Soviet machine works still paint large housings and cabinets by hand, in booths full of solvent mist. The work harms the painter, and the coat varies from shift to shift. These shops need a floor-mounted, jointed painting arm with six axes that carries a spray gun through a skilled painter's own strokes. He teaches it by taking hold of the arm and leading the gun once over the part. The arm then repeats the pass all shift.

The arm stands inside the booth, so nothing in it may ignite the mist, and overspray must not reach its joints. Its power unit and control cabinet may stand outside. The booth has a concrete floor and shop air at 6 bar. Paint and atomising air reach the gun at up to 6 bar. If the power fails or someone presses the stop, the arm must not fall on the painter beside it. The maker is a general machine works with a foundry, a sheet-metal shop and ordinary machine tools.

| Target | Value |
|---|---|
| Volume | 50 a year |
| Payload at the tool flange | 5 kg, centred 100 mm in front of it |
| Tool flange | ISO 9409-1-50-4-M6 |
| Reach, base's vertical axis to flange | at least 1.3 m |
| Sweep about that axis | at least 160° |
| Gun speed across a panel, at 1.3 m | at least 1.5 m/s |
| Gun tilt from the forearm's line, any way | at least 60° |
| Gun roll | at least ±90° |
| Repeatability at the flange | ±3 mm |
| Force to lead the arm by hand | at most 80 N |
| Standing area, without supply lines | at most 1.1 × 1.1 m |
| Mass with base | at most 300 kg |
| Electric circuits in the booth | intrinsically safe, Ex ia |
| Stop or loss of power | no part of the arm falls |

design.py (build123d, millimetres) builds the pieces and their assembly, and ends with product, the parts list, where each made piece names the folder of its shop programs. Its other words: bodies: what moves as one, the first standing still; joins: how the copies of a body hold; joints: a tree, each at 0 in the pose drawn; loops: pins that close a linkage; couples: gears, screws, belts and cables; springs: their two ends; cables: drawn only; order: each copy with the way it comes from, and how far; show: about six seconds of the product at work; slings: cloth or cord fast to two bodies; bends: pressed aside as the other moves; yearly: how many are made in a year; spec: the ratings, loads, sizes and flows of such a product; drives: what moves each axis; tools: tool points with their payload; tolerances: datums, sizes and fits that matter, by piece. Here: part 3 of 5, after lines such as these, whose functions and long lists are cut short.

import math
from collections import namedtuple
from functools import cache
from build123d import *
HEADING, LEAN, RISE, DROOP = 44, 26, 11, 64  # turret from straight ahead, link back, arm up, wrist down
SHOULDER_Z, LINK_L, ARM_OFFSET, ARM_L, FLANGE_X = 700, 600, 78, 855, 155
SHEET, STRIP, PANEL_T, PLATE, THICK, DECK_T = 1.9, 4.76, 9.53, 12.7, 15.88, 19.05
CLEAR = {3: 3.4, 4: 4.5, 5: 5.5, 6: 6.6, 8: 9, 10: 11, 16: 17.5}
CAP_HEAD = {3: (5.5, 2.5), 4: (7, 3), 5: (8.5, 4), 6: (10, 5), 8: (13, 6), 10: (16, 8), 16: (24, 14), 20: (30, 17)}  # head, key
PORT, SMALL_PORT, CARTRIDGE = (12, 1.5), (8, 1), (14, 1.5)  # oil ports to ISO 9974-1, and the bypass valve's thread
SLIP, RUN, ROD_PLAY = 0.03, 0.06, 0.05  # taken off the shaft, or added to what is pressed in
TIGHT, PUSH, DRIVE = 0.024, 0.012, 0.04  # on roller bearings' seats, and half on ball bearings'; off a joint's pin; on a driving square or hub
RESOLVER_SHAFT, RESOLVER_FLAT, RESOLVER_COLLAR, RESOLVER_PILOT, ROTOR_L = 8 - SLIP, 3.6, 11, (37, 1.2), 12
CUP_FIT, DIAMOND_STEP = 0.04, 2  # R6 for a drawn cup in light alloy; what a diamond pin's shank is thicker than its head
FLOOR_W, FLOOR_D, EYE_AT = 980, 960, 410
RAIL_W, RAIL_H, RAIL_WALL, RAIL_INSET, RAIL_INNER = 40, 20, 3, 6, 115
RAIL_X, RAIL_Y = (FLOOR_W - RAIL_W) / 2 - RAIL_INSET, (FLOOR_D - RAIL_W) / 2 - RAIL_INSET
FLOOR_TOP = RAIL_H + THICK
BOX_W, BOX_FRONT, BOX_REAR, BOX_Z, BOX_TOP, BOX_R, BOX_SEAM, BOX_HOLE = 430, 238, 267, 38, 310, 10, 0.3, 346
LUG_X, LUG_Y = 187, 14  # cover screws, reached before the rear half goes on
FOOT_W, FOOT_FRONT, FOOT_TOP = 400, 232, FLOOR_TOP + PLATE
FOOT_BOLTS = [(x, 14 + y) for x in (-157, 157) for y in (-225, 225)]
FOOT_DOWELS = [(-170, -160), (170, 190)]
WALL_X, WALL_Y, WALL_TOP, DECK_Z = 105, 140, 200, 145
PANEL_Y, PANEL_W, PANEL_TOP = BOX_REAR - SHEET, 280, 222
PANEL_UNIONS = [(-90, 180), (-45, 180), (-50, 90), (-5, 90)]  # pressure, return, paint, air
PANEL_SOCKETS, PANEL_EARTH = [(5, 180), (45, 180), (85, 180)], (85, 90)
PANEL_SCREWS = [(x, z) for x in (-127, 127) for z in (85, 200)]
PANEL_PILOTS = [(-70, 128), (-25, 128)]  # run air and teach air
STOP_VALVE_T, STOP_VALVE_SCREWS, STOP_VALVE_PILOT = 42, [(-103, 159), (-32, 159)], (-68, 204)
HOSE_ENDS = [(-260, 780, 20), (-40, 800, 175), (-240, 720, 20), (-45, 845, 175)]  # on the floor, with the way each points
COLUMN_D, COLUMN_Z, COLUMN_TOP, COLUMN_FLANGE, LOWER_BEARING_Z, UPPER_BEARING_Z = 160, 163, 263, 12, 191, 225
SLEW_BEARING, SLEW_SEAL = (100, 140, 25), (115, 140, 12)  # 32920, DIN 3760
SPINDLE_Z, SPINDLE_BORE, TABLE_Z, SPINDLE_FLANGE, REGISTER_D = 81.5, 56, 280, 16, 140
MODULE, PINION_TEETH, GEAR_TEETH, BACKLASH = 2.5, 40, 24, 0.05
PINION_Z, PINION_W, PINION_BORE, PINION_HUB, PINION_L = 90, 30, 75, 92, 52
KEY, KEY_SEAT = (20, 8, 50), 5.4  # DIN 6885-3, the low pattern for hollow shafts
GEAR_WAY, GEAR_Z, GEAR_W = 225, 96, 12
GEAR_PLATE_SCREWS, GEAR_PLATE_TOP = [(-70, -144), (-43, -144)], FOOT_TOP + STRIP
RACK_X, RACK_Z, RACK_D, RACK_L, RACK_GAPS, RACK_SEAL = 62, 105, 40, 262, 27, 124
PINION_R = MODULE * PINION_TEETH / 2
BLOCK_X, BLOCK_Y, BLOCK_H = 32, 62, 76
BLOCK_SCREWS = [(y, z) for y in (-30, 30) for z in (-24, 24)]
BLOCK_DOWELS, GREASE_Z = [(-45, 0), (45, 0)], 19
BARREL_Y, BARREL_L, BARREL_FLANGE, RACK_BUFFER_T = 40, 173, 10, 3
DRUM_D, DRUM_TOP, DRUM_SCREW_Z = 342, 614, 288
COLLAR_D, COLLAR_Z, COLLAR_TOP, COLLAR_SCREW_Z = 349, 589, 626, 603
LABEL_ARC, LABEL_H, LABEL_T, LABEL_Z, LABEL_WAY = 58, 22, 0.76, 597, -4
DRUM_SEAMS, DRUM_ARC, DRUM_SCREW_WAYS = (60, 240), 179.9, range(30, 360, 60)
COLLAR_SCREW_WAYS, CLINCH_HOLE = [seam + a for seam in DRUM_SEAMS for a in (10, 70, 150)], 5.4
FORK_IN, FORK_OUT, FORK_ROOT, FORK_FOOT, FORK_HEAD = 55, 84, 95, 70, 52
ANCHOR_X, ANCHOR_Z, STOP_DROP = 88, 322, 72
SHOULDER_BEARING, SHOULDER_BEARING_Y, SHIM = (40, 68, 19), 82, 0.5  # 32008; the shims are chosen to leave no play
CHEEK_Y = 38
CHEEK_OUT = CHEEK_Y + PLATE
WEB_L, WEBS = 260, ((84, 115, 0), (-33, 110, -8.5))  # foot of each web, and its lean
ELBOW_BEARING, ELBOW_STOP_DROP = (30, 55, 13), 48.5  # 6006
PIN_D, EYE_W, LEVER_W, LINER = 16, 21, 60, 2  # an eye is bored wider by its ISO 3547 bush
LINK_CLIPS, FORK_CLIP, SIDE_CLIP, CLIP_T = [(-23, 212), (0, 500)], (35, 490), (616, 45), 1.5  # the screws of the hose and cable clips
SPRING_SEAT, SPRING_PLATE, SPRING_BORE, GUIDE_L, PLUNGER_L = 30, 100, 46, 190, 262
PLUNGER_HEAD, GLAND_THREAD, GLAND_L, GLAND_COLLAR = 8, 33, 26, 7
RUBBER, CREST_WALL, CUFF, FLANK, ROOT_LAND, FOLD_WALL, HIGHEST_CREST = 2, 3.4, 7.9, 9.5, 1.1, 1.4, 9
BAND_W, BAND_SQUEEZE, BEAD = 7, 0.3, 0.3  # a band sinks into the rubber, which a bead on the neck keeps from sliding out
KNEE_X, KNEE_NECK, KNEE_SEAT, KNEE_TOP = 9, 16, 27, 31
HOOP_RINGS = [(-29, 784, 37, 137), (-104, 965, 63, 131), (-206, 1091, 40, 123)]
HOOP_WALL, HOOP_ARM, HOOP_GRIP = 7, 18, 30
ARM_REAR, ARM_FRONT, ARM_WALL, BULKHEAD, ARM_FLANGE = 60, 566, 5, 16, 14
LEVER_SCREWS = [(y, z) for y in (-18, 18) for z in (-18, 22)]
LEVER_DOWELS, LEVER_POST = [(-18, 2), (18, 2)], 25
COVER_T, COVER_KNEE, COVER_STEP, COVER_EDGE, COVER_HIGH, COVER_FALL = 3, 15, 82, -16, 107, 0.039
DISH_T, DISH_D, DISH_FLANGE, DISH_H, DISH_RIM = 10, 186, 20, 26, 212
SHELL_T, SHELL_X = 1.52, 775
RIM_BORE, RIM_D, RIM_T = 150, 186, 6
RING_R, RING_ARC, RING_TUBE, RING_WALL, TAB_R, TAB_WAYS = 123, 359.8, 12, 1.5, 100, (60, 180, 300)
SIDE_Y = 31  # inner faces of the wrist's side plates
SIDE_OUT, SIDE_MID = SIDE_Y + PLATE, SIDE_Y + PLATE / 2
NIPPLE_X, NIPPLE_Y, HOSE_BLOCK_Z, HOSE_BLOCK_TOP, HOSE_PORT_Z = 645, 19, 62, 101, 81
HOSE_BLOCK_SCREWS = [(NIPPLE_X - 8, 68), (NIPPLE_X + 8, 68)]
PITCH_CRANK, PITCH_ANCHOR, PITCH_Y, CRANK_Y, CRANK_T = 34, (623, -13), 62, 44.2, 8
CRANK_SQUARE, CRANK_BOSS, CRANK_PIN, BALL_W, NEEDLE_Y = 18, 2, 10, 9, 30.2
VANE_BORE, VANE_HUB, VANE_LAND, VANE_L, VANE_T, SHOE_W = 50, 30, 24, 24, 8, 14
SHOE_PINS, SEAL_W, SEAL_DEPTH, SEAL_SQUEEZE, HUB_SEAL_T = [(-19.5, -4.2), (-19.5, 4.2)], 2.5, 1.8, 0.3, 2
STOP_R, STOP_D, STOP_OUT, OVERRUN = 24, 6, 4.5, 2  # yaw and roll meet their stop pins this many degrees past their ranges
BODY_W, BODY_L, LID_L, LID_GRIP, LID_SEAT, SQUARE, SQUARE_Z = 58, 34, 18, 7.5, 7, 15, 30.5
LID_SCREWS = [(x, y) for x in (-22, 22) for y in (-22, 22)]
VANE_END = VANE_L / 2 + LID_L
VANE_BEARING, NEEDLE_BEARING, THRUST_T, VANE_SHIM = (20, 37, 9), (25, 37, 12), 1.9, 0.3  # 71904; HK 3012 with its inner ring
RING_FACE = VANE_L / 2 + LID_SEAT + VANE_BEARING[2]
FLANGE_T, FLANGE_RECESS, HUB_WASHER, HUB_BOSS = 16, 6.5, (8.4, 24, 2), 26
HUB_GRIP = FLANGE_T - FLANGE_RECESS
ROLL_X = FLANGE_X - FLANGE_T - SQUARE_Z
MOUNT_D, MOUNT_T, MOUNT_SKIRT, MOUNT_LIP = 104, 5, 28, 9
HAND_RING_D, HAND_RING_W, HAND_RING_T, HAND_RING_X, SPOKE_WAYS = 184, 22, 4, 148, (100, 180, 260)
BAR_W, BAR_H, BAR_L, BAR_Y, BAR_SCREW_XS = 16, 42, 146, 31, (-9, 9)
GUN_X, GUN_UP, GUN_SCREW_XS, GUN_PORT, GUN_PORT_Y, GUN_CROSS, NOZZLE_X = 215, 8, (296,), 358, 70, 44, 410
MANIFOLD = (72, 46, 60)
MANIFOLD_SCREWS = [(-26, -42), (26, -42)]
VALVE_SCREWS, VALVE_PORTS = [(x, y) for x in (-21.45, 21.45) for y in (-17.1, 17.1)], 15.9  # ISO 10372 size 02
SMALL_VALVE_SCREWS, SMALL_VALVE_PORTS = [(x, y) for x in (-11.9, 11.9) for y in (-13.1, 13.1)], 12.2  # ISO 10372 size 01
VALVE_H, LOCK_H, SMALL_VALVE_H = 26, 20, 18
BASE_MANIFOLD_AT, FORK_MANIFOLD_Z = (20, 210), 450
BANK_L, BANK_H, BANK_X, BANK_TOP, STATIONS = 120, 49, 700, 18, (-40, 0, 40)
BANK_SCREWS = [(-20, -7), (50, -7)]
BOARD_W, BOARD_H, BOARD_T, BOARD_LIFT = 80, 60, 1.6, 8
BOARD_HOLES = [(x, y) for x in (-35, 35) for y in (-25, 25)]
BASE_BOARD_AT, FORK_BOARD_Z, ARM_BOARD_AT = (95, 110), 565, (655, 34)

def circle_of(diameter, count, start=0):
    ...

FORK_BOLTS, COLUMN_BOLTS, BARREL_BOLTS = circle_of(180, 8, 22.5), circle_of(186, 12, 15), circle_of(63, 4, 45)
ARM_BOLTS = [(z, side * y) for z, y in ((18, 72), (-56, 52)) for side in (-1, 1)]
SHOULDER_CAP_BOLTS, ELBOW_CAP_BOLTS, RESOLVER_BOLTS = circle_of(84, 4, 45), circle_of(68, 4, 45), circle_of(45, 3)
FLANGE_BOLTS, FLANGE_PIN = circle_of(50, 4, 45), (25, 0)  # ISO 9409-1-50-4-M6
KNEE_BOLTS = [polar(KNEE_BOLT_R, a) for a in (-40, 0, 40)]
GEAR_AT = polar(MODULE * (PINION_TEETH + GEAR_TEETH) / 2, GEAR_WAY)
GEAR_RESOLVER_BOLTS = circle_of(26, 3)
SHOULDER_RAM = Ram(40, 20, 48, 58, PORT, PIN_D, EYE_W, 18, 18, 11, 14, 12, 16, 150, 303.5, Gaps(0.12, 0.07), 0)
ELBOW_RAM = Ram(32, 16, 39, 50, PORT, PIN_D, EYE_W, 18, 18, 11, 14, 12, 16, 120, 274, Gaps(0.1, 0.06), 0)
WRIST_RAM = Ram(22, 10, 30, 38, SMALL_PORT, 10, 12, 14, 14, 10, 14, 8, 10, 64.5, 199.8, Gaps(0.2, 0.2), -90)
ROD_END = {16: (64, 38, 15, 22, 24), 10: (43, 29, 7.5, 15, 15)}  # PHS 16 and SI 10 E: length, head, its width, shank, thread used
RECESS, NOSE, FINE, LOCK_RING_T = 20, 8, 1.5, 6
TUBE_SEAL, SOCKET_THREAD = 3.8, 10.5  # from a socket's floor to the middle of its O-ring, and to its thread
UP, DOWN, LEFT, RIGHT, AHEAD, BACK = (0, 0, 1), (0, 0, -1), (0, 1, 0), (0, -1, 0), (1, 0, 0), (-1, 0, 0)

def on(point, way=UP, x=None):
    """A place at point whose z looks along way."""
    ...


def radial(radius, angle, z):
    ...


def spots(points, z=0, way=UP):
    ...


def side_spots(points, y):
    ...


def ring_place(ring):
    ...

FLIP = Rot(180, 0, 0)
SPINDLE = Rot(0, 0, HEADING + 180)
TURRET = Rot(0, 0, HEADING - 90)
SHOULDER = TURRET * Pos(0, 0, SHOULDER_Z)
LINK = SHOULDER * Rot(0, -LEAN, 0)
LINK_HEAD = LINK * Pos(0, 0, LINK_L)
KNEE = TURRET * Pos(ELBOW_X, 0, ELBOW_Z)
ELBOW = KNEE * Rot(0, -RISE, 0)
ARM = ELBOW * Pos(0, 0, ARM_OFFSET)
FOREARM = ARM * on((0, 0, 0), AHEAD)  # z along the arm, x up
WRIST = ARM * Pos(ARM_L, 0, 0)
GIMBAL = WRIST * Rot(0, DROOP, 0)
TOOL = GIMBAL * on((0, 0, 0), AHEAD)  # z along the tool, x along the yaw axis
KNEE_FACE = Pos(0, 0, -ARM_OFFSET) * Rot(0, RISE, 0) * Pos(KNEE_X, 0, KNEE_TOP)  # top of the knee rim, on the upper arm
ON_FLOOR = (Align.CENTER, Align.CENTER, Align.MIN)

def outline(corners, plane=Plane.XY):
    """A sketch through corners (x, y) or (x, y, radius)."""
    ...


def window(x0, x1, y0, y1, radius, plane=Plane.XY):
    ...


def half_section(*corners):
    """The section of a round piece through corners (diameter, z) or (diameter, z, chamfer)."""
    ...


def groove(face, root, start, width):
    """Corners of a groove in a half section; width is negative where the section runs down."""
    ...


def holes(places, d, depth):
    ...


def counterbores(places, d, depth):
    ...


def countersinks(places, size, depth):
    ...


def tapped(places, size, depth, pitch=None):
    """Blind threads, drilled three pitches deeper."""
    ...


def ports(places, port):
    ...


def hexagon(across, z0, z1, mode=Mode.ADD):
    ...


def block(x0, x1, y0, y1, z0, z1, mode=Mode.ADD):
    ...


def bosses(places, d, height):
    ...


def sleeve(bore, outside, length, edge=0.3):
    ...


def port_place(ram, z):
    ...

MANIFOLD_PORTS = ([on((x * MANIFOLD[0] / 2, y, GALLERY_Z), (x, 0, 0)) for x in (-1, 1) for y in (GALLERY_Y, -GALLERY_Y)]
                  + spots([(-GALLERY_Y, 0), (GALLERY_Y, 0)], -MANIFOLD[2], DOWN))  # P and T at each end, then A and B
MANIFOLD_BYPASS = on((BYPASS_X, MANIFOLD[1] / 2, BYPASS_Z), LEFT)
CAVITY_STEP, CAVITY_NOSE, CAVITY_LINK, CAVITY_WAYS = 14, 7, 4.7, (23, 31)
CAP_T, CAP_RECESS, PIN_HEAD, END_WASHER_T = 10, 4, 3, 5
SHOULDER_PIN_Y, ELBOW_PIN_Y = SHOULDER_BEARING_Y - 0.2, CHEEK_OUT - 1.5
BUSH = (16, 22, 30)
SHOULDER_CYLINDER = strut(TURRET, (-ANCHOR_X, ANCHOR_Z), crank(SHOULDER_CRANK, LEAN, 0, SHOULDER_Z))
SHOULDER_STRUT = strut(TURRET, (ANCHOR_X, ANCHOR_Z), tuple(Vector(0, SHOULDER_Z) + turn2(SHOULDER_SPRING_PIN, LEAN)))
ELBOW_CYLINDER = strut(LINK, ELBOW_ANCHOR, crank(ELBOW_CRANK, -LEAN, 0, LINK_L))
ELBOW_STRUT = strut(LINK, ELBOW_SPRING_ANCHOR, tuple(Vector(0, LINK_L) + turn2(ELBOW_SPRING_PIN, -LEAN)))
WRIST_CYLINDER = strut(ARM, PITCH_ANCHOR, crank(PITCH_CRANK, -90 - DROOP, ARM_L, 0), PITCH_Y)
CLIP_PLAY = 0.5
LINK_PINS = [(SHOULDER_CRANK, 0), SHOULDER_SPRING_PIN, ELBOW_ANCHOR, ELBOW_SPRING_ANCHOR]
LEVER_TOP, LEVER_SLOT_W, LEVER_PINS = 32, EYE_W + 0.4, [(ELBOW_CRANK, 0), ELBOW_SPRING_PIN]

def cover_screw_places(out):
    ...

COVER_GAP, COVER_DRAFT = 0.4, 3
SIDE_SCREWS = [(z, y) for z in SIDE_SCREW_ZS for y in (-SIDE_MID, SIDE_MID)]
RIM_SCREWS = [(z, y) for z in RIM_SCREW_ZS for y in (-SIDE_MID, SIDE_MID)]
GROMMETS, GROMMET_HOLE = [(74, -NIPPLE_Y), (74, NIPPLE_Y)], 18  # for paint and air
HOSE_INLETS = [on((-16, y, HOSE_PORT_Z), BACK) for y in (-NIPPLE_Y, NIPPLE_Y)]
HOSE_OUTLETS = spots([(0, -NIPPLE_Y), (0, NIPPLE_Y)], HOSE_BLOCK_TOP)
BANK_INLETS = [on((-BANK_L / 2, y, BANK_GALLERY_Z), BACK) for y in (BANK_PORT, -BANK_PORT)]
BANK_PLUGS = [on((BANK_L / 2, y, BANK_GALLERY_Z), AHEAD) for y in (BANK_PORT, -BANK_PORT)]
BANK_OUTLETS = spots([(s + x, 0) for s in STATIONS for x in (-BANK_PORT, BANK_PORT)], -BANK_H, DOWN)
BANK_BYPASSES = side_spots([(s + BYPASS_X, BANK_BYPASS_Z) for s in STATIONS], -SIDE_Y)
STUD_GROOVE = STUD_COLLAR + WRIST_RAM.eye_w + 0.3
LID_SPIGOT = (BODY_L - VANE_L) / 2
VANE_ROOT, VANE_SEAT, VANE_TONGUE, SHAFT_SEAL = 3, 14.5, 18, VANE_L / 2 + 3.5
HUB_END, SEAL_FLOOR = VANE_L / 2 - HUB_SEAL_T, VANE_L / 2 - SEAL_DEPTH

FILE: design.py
# ================================================================ tool
def make_tool_mount():
    """Its recess is centred on the 63 mm pilot of the ISO 9409-1 flange."""
    with BuildPart() as part:
        revolve(half_section((22, 0, 0.5), (63, 0), (63, -4, 0.5), (MOUNT_D - 14, -4),
                             (MOUNT_D - 14, -MOUNT_SKIRT, 0.5), (MOUNT_D, -MOUNT_SKIRT, 1), (MOUNT_D, MOUNT_LIP, 1),
                             (MOUNT_D - 8, MOUNT_LIP, 0.5), (MOUNT_D - 8, MOUNT_LIP - 2), (MOUNT_D - 14, MOUNT_LIP - 2, 0.5),
                             (MOUNT_D - 14, MOUNT_T), (22, MOUNT_T, 0.5)), Axis.Z)
        holes(spots(FLANGE_BOLTS, MOUNT_T), CLEAR[6], MOUNT_T)
        counterbores(spots([FLANGE_PIN], 0, DOWN), 6.1, 3.5)  # blind, so that it shuts the dowel in
        counterbores(spots([(x, BAR_Y) for x in BAR_SCREW_XS], -4, DOWN), 16, 4)
        countersinks(spots([(x, BAR_Y) for x in BAR_SCREW_XS], 0, DOWN), 6, MOUNT_T)
        holes([radial(MOUNT_D / 2, a, HAND_RING_X - FLANGE_X) for a in SPOKE_WAYS], 5, 8)
    return part.part


def make_front_ring():
    half, bore = HAND_RING_W / 2, HAND_RING_D - 2 * HAND_RING_T
    with BuildPart() as part:
        revolve(half_section((bore, -half, 1), (HAND_RING_D, -half, 1), (HAND_RING_D, half, 1), (bore, half, 1)), Axis.Z)
        countersinks([radial(HAND_RING_D / 2, a, 0) for a in SPOKE_WAYS], 5, 2 * HAND_RING_T)
    return part.part


def make_ring_spoke():
    return sleeve(CLEAR[5], 11, (HAND_RING_D - MOUNT_D) / 2 - HAND_RING_T - 0.15)


BAR_X = FLANGE_X + MOUNT_T
GUN_DOWEL_X = 270


def make_gun_bracket():
    with BuildPart() as part:
        Box(BAR_H, BAR_W, BAR_L, align=ON_FLOOR)
        tapped(spots([(x, 0) for x in BAR_SCREW_XS], 0, DOWN), 6, 17)
        holes(side_spots([(GUN_UP, x - BAR_X) for x in GUN_SCREW_XS], BAR_W / 2), CLEAR[8], BAR_W)
        holes(side_spots([(GUN_UP, GUN_DOWEL_X - BAR_X)], -BAR_W / 2), 6.1, 8)  # for the gun's peg
    return part.part


# ================================================================ bought parts
@cache
def cap_screw(d, length):
    head, key = CAP_HEAD[d]
    with BuildPart() as part:
        revolve(half_section((0, -length), (d, -length, min(0.12 * d, 0.6)), (d, 0), (head, 0), (head, d, 0.09 * d), (0, d)), Axis.Z)
        hexagon(key, 0.45 * d, d, Mode.SUBTRACT)
    return part.part


@cache
def flat_screw(d, length):
    with BuildPart() as part:
        revolve(half_section((0, -length), (d, -length, 0.1 * d), (d, -0.62 * d), (2.24 * d, 0), (0, 0)), Axis.Z)
        hexagon(CAP_HEAD[d - 1][1], -0.44 * d, 0, Mode.SUBTRACT)
    return part.part


@cache
def button_screw(d, length):
    head, key = {5: (9.5, 3), 6: (10.5, 4), 8: (14, 5)}[d]
    with BuildPart() as part:
        revolve(half_section((0, -length), (d, -length, 0.6), (d, 0), (head, 0), (head, 0.08 * d),
                             (0.8 * head, 0.33 * d), (0.8 * d + 0.2, 0.55 * d), (0, 0.55 * d)), Axis.Z)
        hexagon(key, 0.22 * d, d, Mode.SUBTRACT)
    return part.part


@cache
def set_screw(d, length):
    with BuildPart() as part:
        revolve(half_section((0, -length), (d, -length, min(0.12 * d, 0.6)), (d, 0), (0, 0)), Axis.Z)
        hexagon(d / 2, -0.39 * length, 0, Mode.SUBTRACT)
    return part.part


@cache
def thin_nut(d):
    across = CAP_HEAD[d][0]
    with BuildPart() as part:
        revolve(half_section((d, 0), (across, 0), (1.16 * across, 0.1 * d), (1.16 * across, 0.4 * d), (across, d / 2), (d, d / 2)), Axis.Z)
        hexagon(across, 0, d, Mode.INTERSECT)
    return part.part


@cache
def dowel(d, length):
    with BuildPart() as part:
        revolve(half_section((0, 0), (d, 0, 0.5), (d, length, 0.5), (0, length)), Axis.Z)
    return part.part


def diamond_pin(d, length, seat):
    """The second of two dowels: its head is relieved along x, which takes up the error between the holes. The mating face shuts its shank in."""
    shank, step = d + DIAMOND_STEP + TIGHT / 2, seat - 0.2
    with BuildPart() as part:
        revolve(half_section((0, 0), (shank, 0, 0.5), (shank, step), (d, step), (d, length, 0.5), (0, length)), Axis.Z)
        with BuildSketch(Plane.XY.offset(step)) as relief:
            Circle(d)
            Polygon((0.4 * d, 0), (0, 0.65 * d), (-0.4 * d, 0), (0, -0.65 * d), align=None, mode=Mode.SUBTRACT)
        extrude(relief.sketch, length, mode=Mode.SUBTRACT)
    return part.part


def make_grease_nipple():
    with BuildPart() as part:
        revolve(half_section((1.5, -5), (6, -5, 0.6), (6, 0), (4.5, 0), (4.5, 6), (6.5, 7), (6.5, 10, 1.5), (1.5, 10)), Axis.Z)
        hexagon(7, 0, 3)
    return part.part


@cache
def o_ring(bore, cord):
    with BuildPart() as part:
        Torus((bore + cord) / 2, cord / 2)
    return part.part


def open_ring(bore, outside, thickness, gap):
    with BuildPart() as part:
        add(sleeve(bore, outside, thickness, 0))
        block(0, outside, -gap / 2, gap / 2, 0, thickness, Mode.SUBTRACT)
    return part.part


def end_washer(d):
    with BuildPart() as part:
        Cylinder(d / 2, END_WASHER_T, align=ON_FLOOR)
        countersinks([Pos(0, 0, END_WASHER_T)], 6, END_WASHER_T)
    return part.part


@cache
def bearing(sizes, inner):
    bore, outside, width = sizes
    parting = bore + 0.4 * (outside - bore)
    return sleeve(bore, parting, width) if inner else sleeve(parting + 0.1, outside, width)


@cache
def taper_bearing(sizes, inner):
    """The cup's back on z = 0; the cone is drawn in one with its rollers"""
    bore, outside, width = sizes
    small, large, cup = bore + 0.62 * (outside - bore), bore + 0.86 * (outside - bore), 0.78 * width
    with BuildPart() as part:
        if inner:
            revolve(half_section((bore, 0.2, 1), (small - 0.1, 0.2), (large - 0.1, cup),
                                 (large - 3, width - 2), (bore + 0.4 * (outside - bore), width - 2),
                                 (bore + 0.4 * (outside - bore), width), (bore, width, 1)), Axis.Z)
        else:
            revolve(half_section((small, 0), (outside, 0, 1), (outside, cup, 0.3), (large, cup)), Axis.Z)
    return part.part


def rod_end(d, width):
    """Female rod end; its origin lies in the ball, which is drawn in one with its housing"""
    length, head, thickness, shank, thread = ROD_END[d]
    with BuildPart() as part:
        revolve(half_section((0, -length), (shank + 3, -length, 0.5), (shank + 3, d / 2 - length), (shank, d / 2 - length),
                             (shank - 2, -0.6 * head), (thickness - 1, -0.4 * head), (0, -0.4 * head)), Axis.Z)
        Cylinder(head / 2, thickness, rotation=(90, 0, 0))
        Cylinder(0.62 * d, width, rotation=(90, 0, 0))
        holes(side_spots([(0, 0)], width / 2), d, width)
        counterbores([on((0, 0, -length), DOWN)], d, thread + 3)
    return part.part


def make_rubber_buffer():
    with BuildPart() as part:
        revolve(half_section((0, -10), (8, -10, 0.6), (8, 0), (20, 0), (20, 15, 1), (0, 15)), Axis.Z)
    return part.part


def make_clinch_nut():
    with BuildPart() as part:
        revolve(half_section((4, -0.9), (CLINCH_HOLE, -0.9), (CLINCH_HOLE, 0), (7.9, 0), (7.9, 2), (4, 2)), Axis.Z)
    return part.part


def make_grommet():
    with BuildPart() as part:
        revolve(half_section((14, -DISH_T), (GROMMET_HOLE + 0.6, -DISH_T, 0.8), (GROMMET_HOLE + 0.6, 0), (22, 0), (22, 1.5), (14, 1.5, 1)), Axis.Z)
    return part.part


def hose_clip(d):
    """A rubber-lined loop with its foot on z = 0, and the screw through the origin."""
    with BuildPart() as part:
        block(-6, d / 2 + 8, -6, 6, 0, CLIP_T)
        Hole(2.65)
        with Locations(on((d / 2 + 8, 0, d / 2 + CLIP_T + 0.1), LEFT)):
            Cylinder(d / 2 + CLIP_T, 12)
            Cylinder(d / 2, 12, mode=Mode.SUBTRACT)
    return part.part


def make_lock_nut():
    with BuildPart() as part:
        revolve(half_section((100, 0), (130, 0, 1), (130, 14), (116, 18), (100, 18)), Axis.Z)
        with PolarLocations(65, 4):
            Box(8, 10, 40, mode=Mode.SUBTRACT)
    return part.part


def make_pinion_key():
    with BuildPart() as part:
        with BuildSketch():
            SlotOverall(KEY[2], KEY[0])
        extrude(amount=KEY[1])
    return part.part


def make_lifting_eye():
    with BuildPart() as part:
        revolve(half_section((0, -30), (20, -30, 1.5), (20, 0), (40, 0), (40, 6), (24, 14), (0, 14)), Axis.Z)
        with Locations((0, 0, 36.5)):
            Torus(28, 8, rotation=(90, 0, 0))
    return part.part


UNION_L, UNION_BORE = {PORT: 20, SMALL_PORT: 13}, {PORT: 6, SMALL_PORT: 3}


@cache
def union(port):
    """A stud coupling, drawn in one with its face seal and the crimped end of its hose"""
    d, length = port[0], UNION_L[port]
    with BuildPart() as part:
        revolve(half_section((0, -0.75 * d), (d, -0.75 * d, 0.6), (d, 0), (d + 1, 0), (d + 1, length, 0.5), (0, length)), Axis.Z)
        hexagon(1.5 * d - 1, 0, d / 2)
        Hole(UNION_BORE[port] / 2)
    return part.part


def make_wrist_feed_union():
    """A reducing stud coupling that takes a DN6 hose on a small port."""
    d, length = SMALL_PORT[0], UNION_L[PORT]
    with BuildPart() as part:
        revolve(half_section((0, -0.75 * d), (d, -0.75 * d, 0.6), (d, 0), (12.5, 0), (12.5, length, 0.5), (0, length)), Axis.Z)
        hexagon(13, 0, 5)
        Hole(2.25)
    return part.part


def make_panel_union():
    with BuildPart() as part:
        revolve(half_section((0, -22), (15, -22, 0.5), (15, -10), (18, -10, 0.6), (18, 0), (21, 0), (21, 32, 1), (0, 32)), Axis.Z)
        hexagon(24, 0, 9)
        Hole(4)
    return part.part


def make_hose_coupling():
    with BuildPart() as part:
        revolve(half_section((9, 0), (24, 0, 1), (24, 18), (30, 18, 1), (30, 62, 1), (18, 62), (18, 44), (9, 44)), Axis.Z)
    return part.part


def make_panel_socket():
    with BuildPart() as part:
        revolve(half_section((0, -16), (16, -16), (16, -10), (20, -10, 0.6), (20, 0), (30, 0), (30, 3),
                             (26, 3), (26, 10), (31, 10, 1), (31, 26, 1), (22, 26), (18, 44), (0, 44)), Axis.Z)
    return part.part


def make_gallery_plug():
    with BuildPart() as part:
        revolve(half_section((0, -6), (8, -6, 0.6), (8, 0), (12, 0), (12, 3, 0.5), (0, 3)), Axis.Z)
        hexagon(4, -1, 3, Mode.SUBTRACT)
    return part.part


ELBOW_SPOUT = Pos(0, 0, 36) * Rot(0, 80, 0)


def make_hose_elbow():
    with BuildPart() as part:
        revolve(half_section((0, -9), (12, -9, 0.6), (12, 0), (17, 0), (17, 46, 2), (0, 46)), Axis.Z)
        hexagon(19, 17, 25)
        bosses([ELBOW_SPOUT], 15, 16)
        bosses([ELBOW_SPOUT * Pos(0, 0, 11)], 20, 5)  # ferrule
        holes([on((0, 0, -9), DOWN)], 7, 47)
        holes([ELBOW_SPOUT * Pos(0, 0, 16)], 6, 16)
    return part.part


def servo_valve(length, width, height, cap, screws, size, circle):
    with BuildPart() as part:
        extrude(window(-length / 2, length / 2, -width / 2, width / 2, 3), height)
        revolve(half_section((0, height), (cap, height), (cap, height + 20, 2), (0, height + 20)), Axis.Z)
        bosses([on((0, 0, height + 11), LEFT)], 10, cap / 2 + 5)  # keyed plug
        holes(spots(screws, height), CLEAR[size], height)
        holes(spots(circle_of(circle, 4), 0, DOWN), 3.8, 6)
    return part.part


def make_servo_valve():
    return servo_valve(54, 45, VALVE_H, 36, VALVE_SCREWS, 5, VALVE_PORTS)


def make_wrist_servo_valve():
    return servo_valve(33, 35, SMALL_VALVE_H, 24, SMALL_VALVE_SCREWS, 4, SMALL_VALVE_PORTS)


def make_lock_valve():
    """Supply pressure holds it open. Shut, it relieves either line at 80 bar and refills the other from the return."""
    with BuildPart() as part:
        extrude(window(-27, 27, -22.5, 22.5, 3), LOCK_H)
        bosses([on((27 * side, 0, LOCK_H / 2), (side, 0, 0)) for side in (-1, 1)], 16, 14)  # relief cartridges
        holes(spots(VALVE_SCREWS, LOCK_H), CLEAR[5], LOCK_H)
        holes(spots(circle_of(VALVE_PORTS, 4), LOCK_H), 4.5, LOCK_H)
    return part.part


def make_bypass_valve():
    """Shut without air; it comes with the seals on its nose and under its hexagon, and two push-in ports in its head."""
    nose, side, tip = CAVITY_NOSE - RUN, -CAVITY_WAYS[0], 2.5 - CAVITY_WAYS[1]
    with BuildPart() as part:
        revolve(half_section((0, tip), (nose, tip, 0.5), *groove(nose, 5, side - 2, 4), (nose, -9), (14, -9, 0.6), (14, 0),
                             (16, 0), (16, 6), (20, 6, 1), (20, 28, 1), (0, 28)), Axis.Z)
        hexagon(17, 0, 5)
    return part.part


STOP_VALVE_PORTS = spots(PANEL_UNIONS[:2], STOP_VALVE_T)
STOP_VALVE_HEAD = on((*STOP_VALVE_PILOT, STOP_VALVE_T / 2), LEFT)


def make_stop_valve():
    """Sits behind the panel on the spigots of pressure and return. Without air it shuts the supply, and lets the robot's side down to the return."""
    (pressure, level), (back, _) = PANEL_UNIONS[:2]
    with BuildPart() as part:
        extrude(window(pressure - 20, back + 20, level - 28, STOP_VALVE_PILOT[1], 3), STOP_VALVE_T)
        bosses([STOP_VALVE_HEAD], 32, 22)  # pilot piston
        counterbores(spots(PANEL_UNIONS[:2], 0, DOWN), 19, 1)
        counterbores(spots(PANEL_UNIONS[:2], 0, DOWN), 15.1, 13)
        ports(STOP_VALVE_PORTS, PORT)
        holes(STOP_VALVE_PORTS, 8, STOP_VALVE_T - 10)
        holes(spots(STOP_VALVE_SCREWS, STOP_VALVE_T), CLEAR[6], STOP_VALVE_T)
    return part.part


def make_pilot_union():
    with BuildPart() as part:
        revolve(half_section((0, -16), (10, -16, 0.5), (10, -10), (12, -10, 0.6), (12, 0), (10, 0), (10, 12, 0.5), (0, 12)), Axis.Z)
        hexagon(15, 0, 5)
        Hole(1.5)
    return part.part


def make_resolver_stator():
    """Its spigot centres it on the joint's axis."""
    pilot, depth = RESOLVER_PILOT[0] - RUN, RESOLVER_PILOT[1]
    with BuildPart() as part:
        revolve(half_section((31, -depth), (pilot, -depth, 0.2), (pilot, 0), (52, 0), (52, 3), (37, 3), (37, 14, 1),
                             (20.6, 14), (20.6, 1), (31, 1)), Axis.Z)
        holes(spots(RESOLVER_BOLTS, 3), CLEAR[3], 3)
    return part.part


def make_resolver_rotor():
    with BuildPart() as part:
        add(sleeve(8, 20, ROTOR_L, 0))
        block(RESOLVER_FLAT + SLIP, 5, -3, 3, 0, ROTOR_L)
    return part.part


GEAR_RESOLVER_H = 40


def make_turret_resolver():
    with BuildPart() as part:
        revolve(half_section((0, 0), (37, 0), (37, GEAR_RESOLVER_H, 1), (8.1, GEAR_RESOLVER_H), (8.1, 34), (20.1, 34), (20.1, 16), (0, 16)), Axis.Z)
        tapped(spots(GEAR_RESOLVER_BOLTS, 0, DOWN), 4, 9)
    return part.part


def make_turret_resolver_shaft():
    top = GEAR_Z + GEAR_W + 10 - GEAR_PLATE_TOP
    with BuildPart() as part:
        revolve(half_section((0, 16.05), (20, 16.05), (20, 33.95), (7.98, 33.95), (7.98, top, 0.5), (0, top)), Axis.Z)
        block(3.5, 5, -4, 4, top - 10, top, Mode.SUBTRACT)
    return part.part


def band(cuff, width):
    radius = cuff - BAND_SQUEEZE
    with BuildPart() as part:
        Cylinder(radius + 0.8, width)
        block(-radius - 2.5, -radius + 1, -8, 8, -width / 2, width / 2)
        Hole(radius)
    return part.part

def make_spray_gun():
    """Needle knob, air piston, body, the cross piece with both inlets, retaining ring and horned air cap."""
    port, tip, side = GUN_PORT - GUN_X, NOZZLE_X - GUN_X, BAR_Y - BAR_W / 2
    with BuildPart() as part:
        revolve(half_section((0, 0), (20, 0, 2), (20, 14, 1), (12, 14), (12, 20), (36, 20, 3), (36, 30),
                             (43, 30, 1), (43, 68, 3), (26, 68), (26, tip - 42), (44, tip - 42, 2),
                             (44, tip - 24, 2), (32, tip - 24), (30, tip - 14), (8, tip - 10), (4, tip - 6), (0, tip - 6)), Axis.Z)
        extrude(window(-15, 17, -14, 14, 4, Plane.XY.offset(68)), port - 60)
        block(-10, 10, 0, side, 45, 92)  # mounting pad
        extrude(window(-9, 9, -GUN_CROSS, GUN_CROSS, 3, Plane.XY.offset(port - 10)), 20)
        with Locations((0, 0, tip - 33)), PolarLocations(22, 24):
            Box(1.6, 2, 18, mode=Mode.SUBTRACT)  # grip of the retaining ring
        for y in (-GUN_PORT_Y, GUN_PORT_Y):
            stem = on((0, math.copysign(GUN_CROSS, y), port), (0, y, 0))
            bosses([stem], 14, GUN_PORT_Y - GUN_CROSS)
            extrude(outline(circle_of(22, 6), Plane(stem).offset(2)), 10)  # swivel nut
            bosses([on((-13, y, port), AHEAD)], 20, 26)  # elbow
            bosses([on((9, y, port), AHEAD)], 14, 24)
            extrude(outline(circle_of(25, 6), Plane(on((22, y, port), AHEAD))), 11)
            bosses([on((33, y, port), AHEAD)], 21, 9)
        bosses([on((17, 0, port - 26), AHEAD)], 8, 8)  # fan control
        bosses([on((25, 0, port - 26), AHEAD)], 15, 7)
        for x in (-1, 1):
            extrude(outline([(x * 7, tip - 14), (x * 15, tip - 16), (x * 15, tip), (x * 12, tip)], Plane.XZ), 4, both=True)
        tapped(side_spots([(0, x - GUN_X) for x in GUN_SCREW_XS], side), 8, 17)
        bosses(side_spots([(0, GUN_DOWEL_X - GUN_X)], side), 6, 6)
    return part.part


# ================================================================ where each copy stands, body by body
def each(frames, places):
    return [frame * place for frame in frames for place in places]


def lifted(places, z):
    return [place * Pos(0, 0, z) for place in places]


def both_sides(frame, y, points=((0, 0),)):
    return each([frame], side_spots(points, -y) + side_spots(points, y))


def valve_places(manifolds):
    return [("Manifold", manifolds), ("Manifold screw", each(manifolds, side_spots(MANIFOLD_SCREWS, MANIFOLD[1] / 2))),
            ("Manifold union", each(manifolds, MANIFOLD_PORTS)), ("Bypass valve", each(manifolds, [MANIFOLD_BYPASS])),
            ("Lock valve", manifolds), ("Servo valve", lifted(manifolds, LOCK_H)),
            ("Valve stack screw", each(manifolds, spots(VALVE_SCREWS, VALVE_H + LOCK_H)))]


def board_places(face):
    feet = each([face], spots(BOARD_HOLES))
    return [("Junction board", lifted([face], BOARD_LIFT)), ("Board spacer", feet), ("Board screw", lifted(feet, BOARD_LIFT + BOARD_T))]


def resolver_places(face):
    return [("Resolver stator", [face]), ("Resolver screw", each([face], spots(RESOLVER_BOLTS, 3)))]


def rotor_places(face):
    return [("Resolver rotor", lifted([face], 1)), ("Rotor screw", lifted([face], 1 + ROTOR_L))]


def axle_places(name, centre, half, face):
    """A joint's pin, with the resolver's rotor at its head and the end washer at its foot."""
    return [(f"{name} pin", [centre]), (f"{name} end washer", lifted([centre * FLIP], half)),
            ("End washer screw", lifted([centre * FLIP], half + END_WASHER_T)), *rotor_places(centre * Pos(0, 0, face))]


def pin_places(name, frame, points, grip):
    heads = each([frame], side_spots(points, grip / 2))
    return [(name, heads), ("Pin clip", each(heads, [Pos(0, 0, -grip - CLIP_PLAY - 1.32) * Rot(0, 0, 90)]))]


def clip_places(name, feet):
    return [(name, feet), ("Clip screw", lifted(feet, CLIP_T))]


def bush_places(foot, pin):
    return ("Eye bush", [foot * on((0, -10, 0), LEFT)]) if pin == PIN_D else ("Small eye bush", [foot * on((0, -5, 0), LEFT)])


def barrel_places(name, ram, cylinder):
    foot, floor, turn = cylinder[0], ram.eye + ram.floor, Rot(0, 0, ram.port_turn)
    head = foot * Pos(0, 0, floor + ram.piston + ram.stroke) * turn
    return [(f"{name} cylinder cap", [foot]), (f"{name} cylinder tube", lifted([foot], floor)),
            (f"{name} cylinder head", [head]), (f"{name} lock ring", lifted([head], -RECESS - LOCK_RING_T)), bush_places(foot, ram.pin),
            (f"{name} tube seal", lifted([foot], floor + TUBE_SEAL) + lifted([head], -TUBE_SEAL)),
            (f"{name} rod seal", lifted([head], ram.floor + ram.guide / 2)),
            ("Cylinder union" if ram.port == PORT else "Wrist union",
             [foot * turn * port_place(ram, floor - ram.floor / 2), head * port_place(ram, ram.floor / 2)])]


def rod_end_places(tip, cylinder):
    end, size = cylinder[0] * Pos(0, 0, cylinder[1]), "Rod" if tip == 16 else "Small rod"
    return [(f"{size} end", [end]), (f"{size} nut", lifted([end], -ROD_END[tip][0] - tip / 2))]


def rod_places(name, ram, cylinder):
    piston = lifted([cylinder[0]], ram.eye + ram.floor + cylinder[1] - ram.closed)
    return [(f"{name} piston", piston), (f"{name} piston rod", piston),
            (f"{name} piston seal", lifted(piston, ram.piston / 2)), *rod_end_places(ram.tip, cylinder)]


def spring_places(name, strut):
    """A spring moves with neither half of its strut, and is counted with the link that carries it."""
    return f"{name} spring", lifted([strut[0]], SPRING_SEAT)


def guide_places(strut):
    return [("Spring guide", [strut[0]]), bush_places(strut[0], PIN_D), ("Spring gland", lifted([strut[0]], GUIDE_L)),
            ("Guide bush", lifted([strut[0]], GUIDE_L + GLAND_COLLAR - BUSH[2]))]


def plunger_places(strut):
    top = strut[1] - ROD_END[16][0] + ROD_END[16][4]
    return [("Spring plunger", lifted([strut[0]], top - PLUNGER_L)), ("Spring plate", lifted([strut[0]], strut[1] - SPRING_PLATE)),
            ("Preload nut", lifted([strut[0]], strut[1] - SPRING_PLATE + 10)), *rod_end_places(16, strut)]


def lids(centre):
    return lifted([centre, centre * FLIP], VANE_L / 2)


def vane_bearings(centre):
    return [lid * Pos(0, 0, LID_SEAT + shim) for lid, shim in zip(lids(centre), (0, VANE_SHIM))]


def vane_case_places(centre):
    return [("Vane lid", lids(centre)), ("Lid seal", lifted(lids(centre), 2.5)),
            ("Lid screw", each(lids(centre), spots(LID_SCREWS, LID_SPIGOT + LID_GRIP))),
            ("Vane bearing outer ring", vane_bearings(centre)), ("Vane shim", lifted(lids(centre)[1:], LID_SEAT)),
            ("Stop pin", [centre * Pos(-STOP_R, 0, VANE_END + STOP_OUT - 14)]),
            ("Vane shoe", [centre]), ("Shoe seal", [centre]), ("Shoe dowel", each([centre], spots(SHOE_PINS, -16))),
            *resolver_places(centre * FLIP * Pos(0, 0, VANE_END))]


def vane_rotor_places(centre):
    rear = [centre * FLIP]
    return [("Vane shaft", [centre]), ("Vane", [centre]), ("Vane seal", [centre]), ("Vane shaft seal", lifted([centre, *rear], SHAFT_SEAL)),
            ("Hub seal", lifted([centre, *rear], HUB_END - SEAL_SQUEEZE / 2)), ("Vane bearing inner ring", vane_bearings(centre)),
            ("Vane circlip", lifted(rear, RING_FACE + VANE_SHIM)), *rotor_places(*lifted(rear, VANE_END)),
            ("Hub washer", lifted([centre], SQUARE_Z + HUB_GRIP)), ("Hub screw", lifted([centre], SQUARE_Z + HUB_GRIP + HUB_WASHER[2]))]


RACK_WALL, PANEL = on((WALL_X, 0, 0), AHEAD, LEFT), on((0, PANEL_Y, 0), RIGHT)
BARRELS = both_sides(Pos(RACK_X, 0, RACK_Z), BARREL_Y)
RACK_CAPS = [on((RACK_X, side * (BARREL_Y + BARREL_L + SHOULDER_RAM.floor), RACK_Z), (0, -side, 0), (0, 0, side)) for side in (-1, 1)]
RACK = on((RACK_X, PINION_R * math.radians(HEADING), RACK_Z), LEFT)
GEAR = Pos(*GEAR_AT) * Rot(0, 0, GEAR_WAY - 180 + 180 / GEAR_TEETH + (GEAR_WAY - HEADING) * PINION_TEETH / GEAR_TEETH - 90)
SLEW_BEARINGS = [on((0, 0, LOWER_BEARING_Z), DOWN), on((0, 0, UPPER_BEARING_Z))]
SHOULDER_BEARINGS = each(both_sides(SHOULDER, SHOULDER_BEARING_Y), [FLIP])
ELBOW_BEARINGS = both_sides(LINK_HEAD, ELBOW_PIN_Y - ELBOW_BEARING[2])
NEEDLE_BEARINGS = both_sides(WRIST, NEEDLE_Y)
SHOULDER_CAPS, ELBOW_CAPS, PITCH_RESOLVER = both_sides(SHOULDER, FORK_OUT), both_sides(LINK_HEAD, CHEEK_OUT), both_sides(WRIST, SIDE_OUT)[0]
BASE_MANIFOLD = Pos(-WALL_X - PLATE - MANIFOLD[1] / 2, *BASE_MANIFOLD_AT) * Rot(0, 0, 90)
FORK_MANIFOLDS = [TURRET * Rot(0, 0, a) * Pos(0, FORK_OUT + MANIFOLD[1] / 2, FORK_MANIFOLD_Z) for a in (0, 180)]
BOARD_FACES = [RACK_WALL * Pos(*BASE_BOARD_AT, PLATE), TURRET * on((0, -FORK_OUT, FORK_BOARD_Z), RIGHT),
               ARM * side_spots([ARM_BOARD_AT], -SIDE_OUT)[0]]
HUB = LINK * on((0, 0, 0), RIGHT, (-1, 0, 1))
HOOPS = [TURRET * ring_place(ring) for ring in HOOP_RINGS]
DISH, RIM = FOREARM * Pos(0, 0, ARM_FRONT), FOREARM * Pos(0, 0, SHELL_X + SHELL_T)
BANK, HOSE_BLOCK = ARM * Pos(BANK_X, 0, BANK_TOP), ARM * Pos(NIPPLE_X, 0, 0)
WRIST_VALVES = [BANK * Pos(s, 0, 0) * Rot(0, 0, 180) for s in STATIONS]
TABS = [DISH * Rot(0, 0, a) * Pos(TAB_R, 0, DISH_FLANGE - STRIP) for a in TAB_WAYS]
PITCH_HUB = GIMBAL * on((0, CRANK_Y, 0), LEFT, DOWN)
ROLL_CENTRE, FLANGE = TOOL * Pos(0, 0, ROLL_X), TOOL * Pos(0, 0, FLANGE_X)
STUD, EARTH = ARM * side_spots([PITCH_ANCHOR], SIDE_OUT)[0], side_spots([PANEL_EARTH], PANEL_Y)
HOSE_CLIPS = both_sides(LINK, CHEEK_OUT, LINK_CLIPS)
FRONT, STOP_VALVE = Rot(0, 0, 180), PANEL * Pos(0, 0, PANEL_T)

BODIES = {
    "base": [
        ("Floor plate", [Pos(0, 0, RAIL_H)]),
        ("Edge rail", [Pos(0, y, RAIL_H / 2) for y in (-RAIL_Y, RAIL_Y)]),
        ("Cross rail", [Pos(x, 0, RAIL_H / 2) * Rot(0, 0, 90) for x in (-RAIL_X, -RAIL_INNER, RAIL_INNER, RAIL_X)]),
        ("Lifting eye", [Pos(x, y, FLOOR_TOP) * Rot(0, 0, 60 if x * y > 0 else -60) for x in (-EYE_AT, EYE_AT) for y in (-EYE_AT, EYE_AT)]),
        ("Lifting eye nut", spots([(x, y) for x in (-EYE_AT, EYE_AT) for y in (-EYE_AT, EYE_AT)], RAIL_H, DOWN)),
        ("Frame foot", [Pos(0, 0, FLOOR_TOP)]), ("Frame bolt", spots(FOOT_BOLTS, FOOT_TOP)), ("Frame dowel", spots(FOOT_DOWELS[:1], FLOOR_TOP - 14)),
        ("Frame diamond pin", [on((*FOOT_DOWELS[1], FLOOR_TOP - 10), UP, tuple(Vector(FOOT_DOWELS[1]) - FOOT_DOWELS[0]))]),
        ("Rack wall", [RACK_WALL]), ("Valve wall", [on((-WALL_X - PLATE, 0, 0), AHEAD, LEFT)]),
        ("Frame deck", [Pos(0, 0, DECK_Z)]), ("Bearing column", [Pos(0, 0, COLUMN_Z)]),
        ("Column washer", spots(COLUMN_BOLTS, COLUMN_Z + COLUMN_FLANGE)),
        ("Column screw", spots(COLUMN_BOLTS, COLUMN_Z + COLUMN_FLANGE + 1.6)),
        ("Spindle bearing cup", SLEW_BEARINGS), ("Spindle seal", [Pos(0, 0, COLUMN_TOP - SLEW_SEAL[2])]),
        ("Rack block", [Pos(RACK_X, 0, RACK_Z)]),
        ("Rack block screw", each([RACK_WALL * Pos(0, RACK_Z)], spots(BLOCK_SCREWS, PLATE))),
        ("Rack block dowel", each([RACK_WALL * Pos(0, RACK_Z)], spots(BLOCK_DOWELS[:1], -12))),
        ("Rack block diamond pin", each([RACK_WALL * Pos(0, RACK_Z)], spots(BLOCK_DOWELS[1:], -12))),
        ("Grease nipple", [RACK_WALL * Pos(0, RACK_Z + GREASE_Z, PLATE)]),
        ("Rack barrel", BARRELS), ("Barrel screw", each(BARRELS, spots(BARREL_BOLTS, BLOCK_Y - BARREL_Y + BARREL_FLANGE))),
        ("Shoulder lock ring", lifted(BARRELS, BARREL_L - RECESS - LOCK_RING_T)),
        ("Barrel seal", lifted(BARRELS, BARREL_L - TUBE_SEAL)), ("Rack buffer", lifted(BARRELS, BARREL_L - RACK_BUFFER_T)), ("Rack cap", RACK_CAPS),
        ("Cylinder union", each(RACK_CAPS, [port_place(SHOULDER_RAM, SHOULDER_RAM.floor / 2)])),
        ("Turret resolver", [Pos(*GEAR_AT, GEAR_PLATE_TOP)]),
        ("Turret resolver screw", each([Pos(*GEAR_AT)], spots(GEAR_RESOLVER_BOLTS, FOOT_TOP, DOWN))),
        ("Resolver plate", [Pos(0, 0, FOOT_TOP)]), ("Plate washer", spots(GEAR_PLATE_SCREWS, GEAR_PLATE_TOP)),
        ("Plate screw", spots(GEAR_PLATE_SCREWS, GEAR_PLATE_TOP + 1.6)),
        ("Earth washer", EARTH), ("Earth screw", lifted(EARTH, 1.6)),
        *valve_places([BASE_MANIFOLD]), *board_places(BOARD_FACES[0]),
        ("Connector panel", [PANEL]), ("Panel union", side_spots(PANEL_UNIONS, PANEL_Y)), ("Panel socket", side_spots(PANEL_SOCKETS, PANEL_Y)),
        ("Pilot union", side_spots(PANEL_PILOTS, PANEL_Y)), ("Stop valve", [STOP_VALVE]), ("Stop valve union", each([STOP_VALVE], STOP_VALVE_PORTS)),
        ("Stop valve screw", each([STOP_VALVE], spots(STOP_VALVE_SCREWS, STOP_VALVE_T))),
        ("Hose coupling", [Pos(x, y, 15) * radial(0, angle, 0) for x, y, angle in HOSE_ENDS]),
        ("Front box wall", [FRONT * Pos(0, 0, BOX_Z)]), ("Front box lid", [FRONT * Pos(0, 0, BOX_TOP - SHEET)]),
        ("Box lug", [Pos(LUG_X, LUG_Y, FOOT_TOP), Pos(-LUG_X, LUG_Y, FOOT_TOP + STRIP) * Rot(0, 180, 0)]),
        ("Lug screw", spots([(LUG_X, LUG_Y), (-LUG_X, LUG_Y)], FOOT_TOP + STRIP)),
        ("Rear box wall", [Pos(0, 0, BOX_Z)]), ("Rear box lid", [Pos(0, 0, BOX_TOP - SHEET)]), ("Box screw", side_spots(PANEL_SCREWS, BOX_REAR))],
    "rack": [("Piston rack", [RACK]), ("Rack seal", lifted([RACK, RACK * FLIP], RACK_SEAL))],
    "resolver gear": [("Resolver gear", lifted([GEAR], GEAR_Z)), ("Turret resolver shaft", lifted([GEAR], GEAR_PLATE_TOP)),
                      ("Gear set screw", [GEAR * radial(9.5, 0, GEAR_Z + GEAR_W + 5)])],
    "turret": [
        ("Spindle", lifted([SPINDLE], TABLE_Z)), ("Spindle bearing cone", SLEW_BEARINGS),
        ("Spindle lock nut", lifted([SPINDLE], LOWER_BEARING_Z - SLEW_BEARING[2] - 18)),
        ("Pinion", lifted([SPINDLE], PINION_Z)), ("Pinion key", [SPINDLE * radial(PINION_BORE / 2 - KEY_SEAT, 0, PINION_Z + PINION_L / 2)]),
        ("Pinion circlip", lifted([SPINDLE], PINION_Z - 2.55)),
        ("Fork", lifted([TURRET], TABLE_Z)), ("Fork screw", each([TURRET], spots(FORK_BOLTS, TABLE_Z - SPINDLE_FLANGE, DOWN))),
        ("Drum half", [TURRET * Rot(0, 0, a) * Pos(0, 0, TABLE_Z) for a in DRUM_SEAMS]),
        ("Clinch nut", [TURRET * radial(DRUM_D / 2 - SHEET - 0.03, a, COLLAR_SCREW_Z) * FLIP for a in COLLAR_SCREW_WAYS]),
        ("Drum screw", [TURRET * radial(DRUM_D / 2, a, DRUM_SCREW_Z) for a in DRUM_SCREW_WAYS]),
        ("Collar", lifted([TURRET], COLLAR_Z)), ("Collar screw", [TURRET * radial(COLLAR_D / 2, a, COLLAR_SCREW_Z) for a in COLLAR_SCREW_WAYS]),
        ("Name plate", [TURRET * Rot(0, 0, LABEL_WAY - LABEL_ARC / 2) * Pos(0, 0, LABEL_Z)]),
        ("Shoulder bearing cup", SHOULDER_BEARINGS), ("Shoulder shim", both_sides(SHOULDER, SHOULDER_BEARING_Y)),
        ("Shoulder cap", SHOULDER_CAPS), ("Shoulder cap screw", each(SHOULDER_CAPS, spots(SHOULDER_CAP_BOLTS, CAP_T))),
        *resolver_places(SHOULDER_CAPS[0] * Pos(0, 0, CAP_T)),
        ("Stop bar", [SHOULDER * on((0, 0, -STOP_DROP), LEFT)]), ("Shoulder buffer", both_sides(SHOULDER, CHEEK_Y - 3, [(0, -STOP_DROP)])),
        *pin_places("Short pin", TURRET, [(-ANCHOR_X, ANCHOR_Z), (ANCHOR_X, ANCHOR_Z)], LEVER_W),
        *valve_places(FORK_MANIFOLDS), *board_places(BOARD_FACES[1]),
        *clip_places("Cable clip", each([TURRET], side_spots([FORK_CLIP], -FORK_OUT))),
        spring_places("Shoulder", SHOULDER_STRUT), ("Collar band", lifted([TURRET], COLLAR_TOP + CUFF / 2)), ("Shoulder bellows", [TURRET])],
    "shoulder barrel": barrel_places("Shoulder", SHOULDER_RAM, SHOULDER_CYLINDER),
    "shoulder rod": rod_places("Shoulder", SHOULDER_RAM, SHOULDER_CYLINDER),
    "shoulder guide": guide_places(SHOULDER_STRUT),
    "shoulder plunger": plunger_places(SHOULDER_STRUT),
    "lower arm": [
        ("Link cheek", [LINK * on((0, y, 0), RIGHT) for y in (-CHEEK_Y, CHEEK_OUT)]),
        ("Link web", [LINK * Pos(x, 0, z) * Rot(0, lean, 0) * on((0, 0, 0), AHEAD) for x, z, lean in WEBS]),
        ("Link hub", [HUB]), ("Joint set screw", [HUB * radial(SHOULDER_BEARING[0] / 2 + 10.5, 0, 0)]),
        ("Shoulder bearing cone", SHOULDER_BEARINGS), *axle_places("Shoulder", HUB, SHOULDER_PIN_Y, FORK_OUT + CAP_T),
        *pin_places("Long pin", LINK, LINK_PINS, 2 * CHEEK_OUT),
        ("Pin spacer", [p for pin in LINK_PINS for p in both_sides(LINK, EYE_W / 2 + 0.15, [pin])]),
        ("Elbow bearing outer ring", ELBOW_BEARINGS), ("Elbow cap", ELBOW_CAPS), ("Elbow cap screw", each(ELBOW_CAPS, spots(ELBOW_CAP_BOLTS, CAP_T))),
        *resolver_places(ELBOW_CAPS[0] * Pos(0, 0, CAP_T)), ("Elbow buffer", each(both_sides(LINK_HEAD, CHEEK_Y, [(0, -ELBOW_STOP_DROP)]), [FLIP])),
        ("Lower hoop", HOOPS[:1]), ("Middle hoop", HOOPS[1:2]), ("Upper hoop", HOOPS[2:]),
        ("Hoop screw", [p for h in HOOPS for p in both_sides(h, CHEEK_OUT + HOOP_GRIP)]),
        spring_places("Elbow", ELBOW_STRUT), *clip_places("Hose clip", HOSE_CLIPS[:3]), *clip_places("Small hose clip", HOSE_CLIPS[3:]),
        ("Lower band", HOOPS[:1]), ("Middle band", HOOPS[1:2]), ("Upper band", HOOPS[2:]),
        ("Lower bellows", [TURRET]), ("Upper bellows", [TURRET]), ("Elbow bellows", [TURRET])],
    "elbow barrel": barrel_places("Elbow", ELBOW_RAM, ELBOW_CYLINDER),
    "elbow rod": rod_places("Elbow", ELBOW_RAM, ELBOW_CYLINDER),
    "elbow guide": guide_places(ELBOW_STRUT),
    "elbow plunger": plunger_places(ELBOW_STRUT),
    "upper arm": [
        ("Elbow lever", [ELBOW]), *axle_places("Elbow", ELBOW * on((0, 0, 0), RIGHT, UP), ELBOW_PIN_Y, CHEEK_OUT + CAP_T),
        ("Joint set screw", lifted([ELBOW], ELBOW_BEARING[0] / 2 + 10.5)),
        ("Elbow bearing inner ring", ELBOW_BEARINGS), ("Elbow spacer", both_sides(ELBOW, LEVER_W / 2)),
        *pin_places("Short pin", KNEE, LEVER_PINS, LEVER_W),
        ("Upper arm", [ARM]), ("Lever screw", [ARM * on((ARM_REAR - LEVER_POST, y, z), BACK) for y, z in LEVER_SCREWS]),
        ("Lever dowel", [ARM * on((ARM_REAR + 12, *LEVER_DOWELS[0]), BACK)]),
        ("Lever diamond pin", [ARM * on((ARM_REAR + 10, *LEVER_DOWELS[1]), BACK, LEFT)]),
        ("Knee rim", [ARM * KNEE_FACE]), ("Knee screw", each([ARM * KNEE_FACE], spots(KNEE_BOLTS, KNEE_NECK - KNEE_TOP, DOWN))),
        ("Knee band", [KNEE * Pos(KNEE_X, 0, KNEE_SEAT - CUFF / 2)]),
        ("Arm cover", [ARM]), ("Arm cover screw", each([ARM], cover_screw_places(COVER_GAP + COVER_T + 0.4))),
        ("Wrist dish", [DISH]), ("Dish screw", each([DISH], spots(ARM_BOLTS, DISH_T))), ("Grommet", each([DISH], spots(GROMMETS, DISH_T))),
        ("Wrist side", [WRIST * Pos(0, y, 0) for y in (-SIDE_MID, SIDE_MID)]), ("Side screw", each([DISH], spots(SIDE_SCREWS, 0, DOWN))),
        ("Rear ring", [DISH * Pos(0, 0, DISH_FLANGE - STRIP / 2) * Rot(0, 0, 240)]), ("Ring tab", TABS), ("Tab screw", each(TABS, [FLIP])),
        ("Hose block", [HOSE_BLOCK]), ("Hose block union", each([HOSE_BLOCK], HOSE_INLETS)), ("Hose elbow", each([HOSE_BLOCK], HOSE_OUTLETS)),
        ("Wrist manifold", [BANK]), ("Wrist feed union", each([BANK], BANK_INLETS)),
        ("Wrist manifold union", each([BANK], BANK_OUTLETS)), ("Gallery plug", each([BANK], BANK_PLUGS)),
        ("Bypass valve", each([BANK], BANK_BYPASSES)), ("Wrist servo valve", WRIST_VALVES),
        ("Wrist valve screw", each(WRIST_VALVES, spots(SMALL_VALVE_SCREWS, SMALL_VALVE_H))),
        ("Tie screw", both_sides(BANK, SIDE_OUT, BANK_SCREWS) + both_sides(ARM, SIDE_OUT, HOSE_BLOCK_SCREWS)), *board_places(BOARD_FACES[2]),
        ("Anchor stud", [STUD]), ("Anchor clip", lifted([STUD], STUD_GROOVE + 0.02)),
        ("Anchor washer", lifted([STUD * FLIP], PLATE)), ("Anchor screw", lifted([STUD * FLIP], PLATE + 4)),
        *clip_places("Cable clip", [ARM * side_spots([SIDE_CLIP], -SIDE_Y)[0] * Rot(0, 180, 0)]),
        ("Needle bearing outer ring", NEEDLE_BEARINGS), *resolver_places(PITCH_RESOLVER),
        ("Forearm shell", [ARM * on((SHELL_X, 0, 0), BACK)]), ("Forearm rim", [RIM]), ("Rim screw", each([RIM], spots(RIM_SCREWS, RIM_T))),
        ("Forearm band", [RIM * Pos(0, 0, RIM_T + CUFF / 2) * Rot(0, 0, 90)]), ("Wrist bellows", [FOREARM * Pos(0, 0, ARM_L)])],
    "wrist barrel": barrel_places("Wrist", WRIST_RAM, WRIST_CYLINDER),
    "wrist rod": rod_places("Wrist", WRIST_RAM, WRIST_CYLINDER),
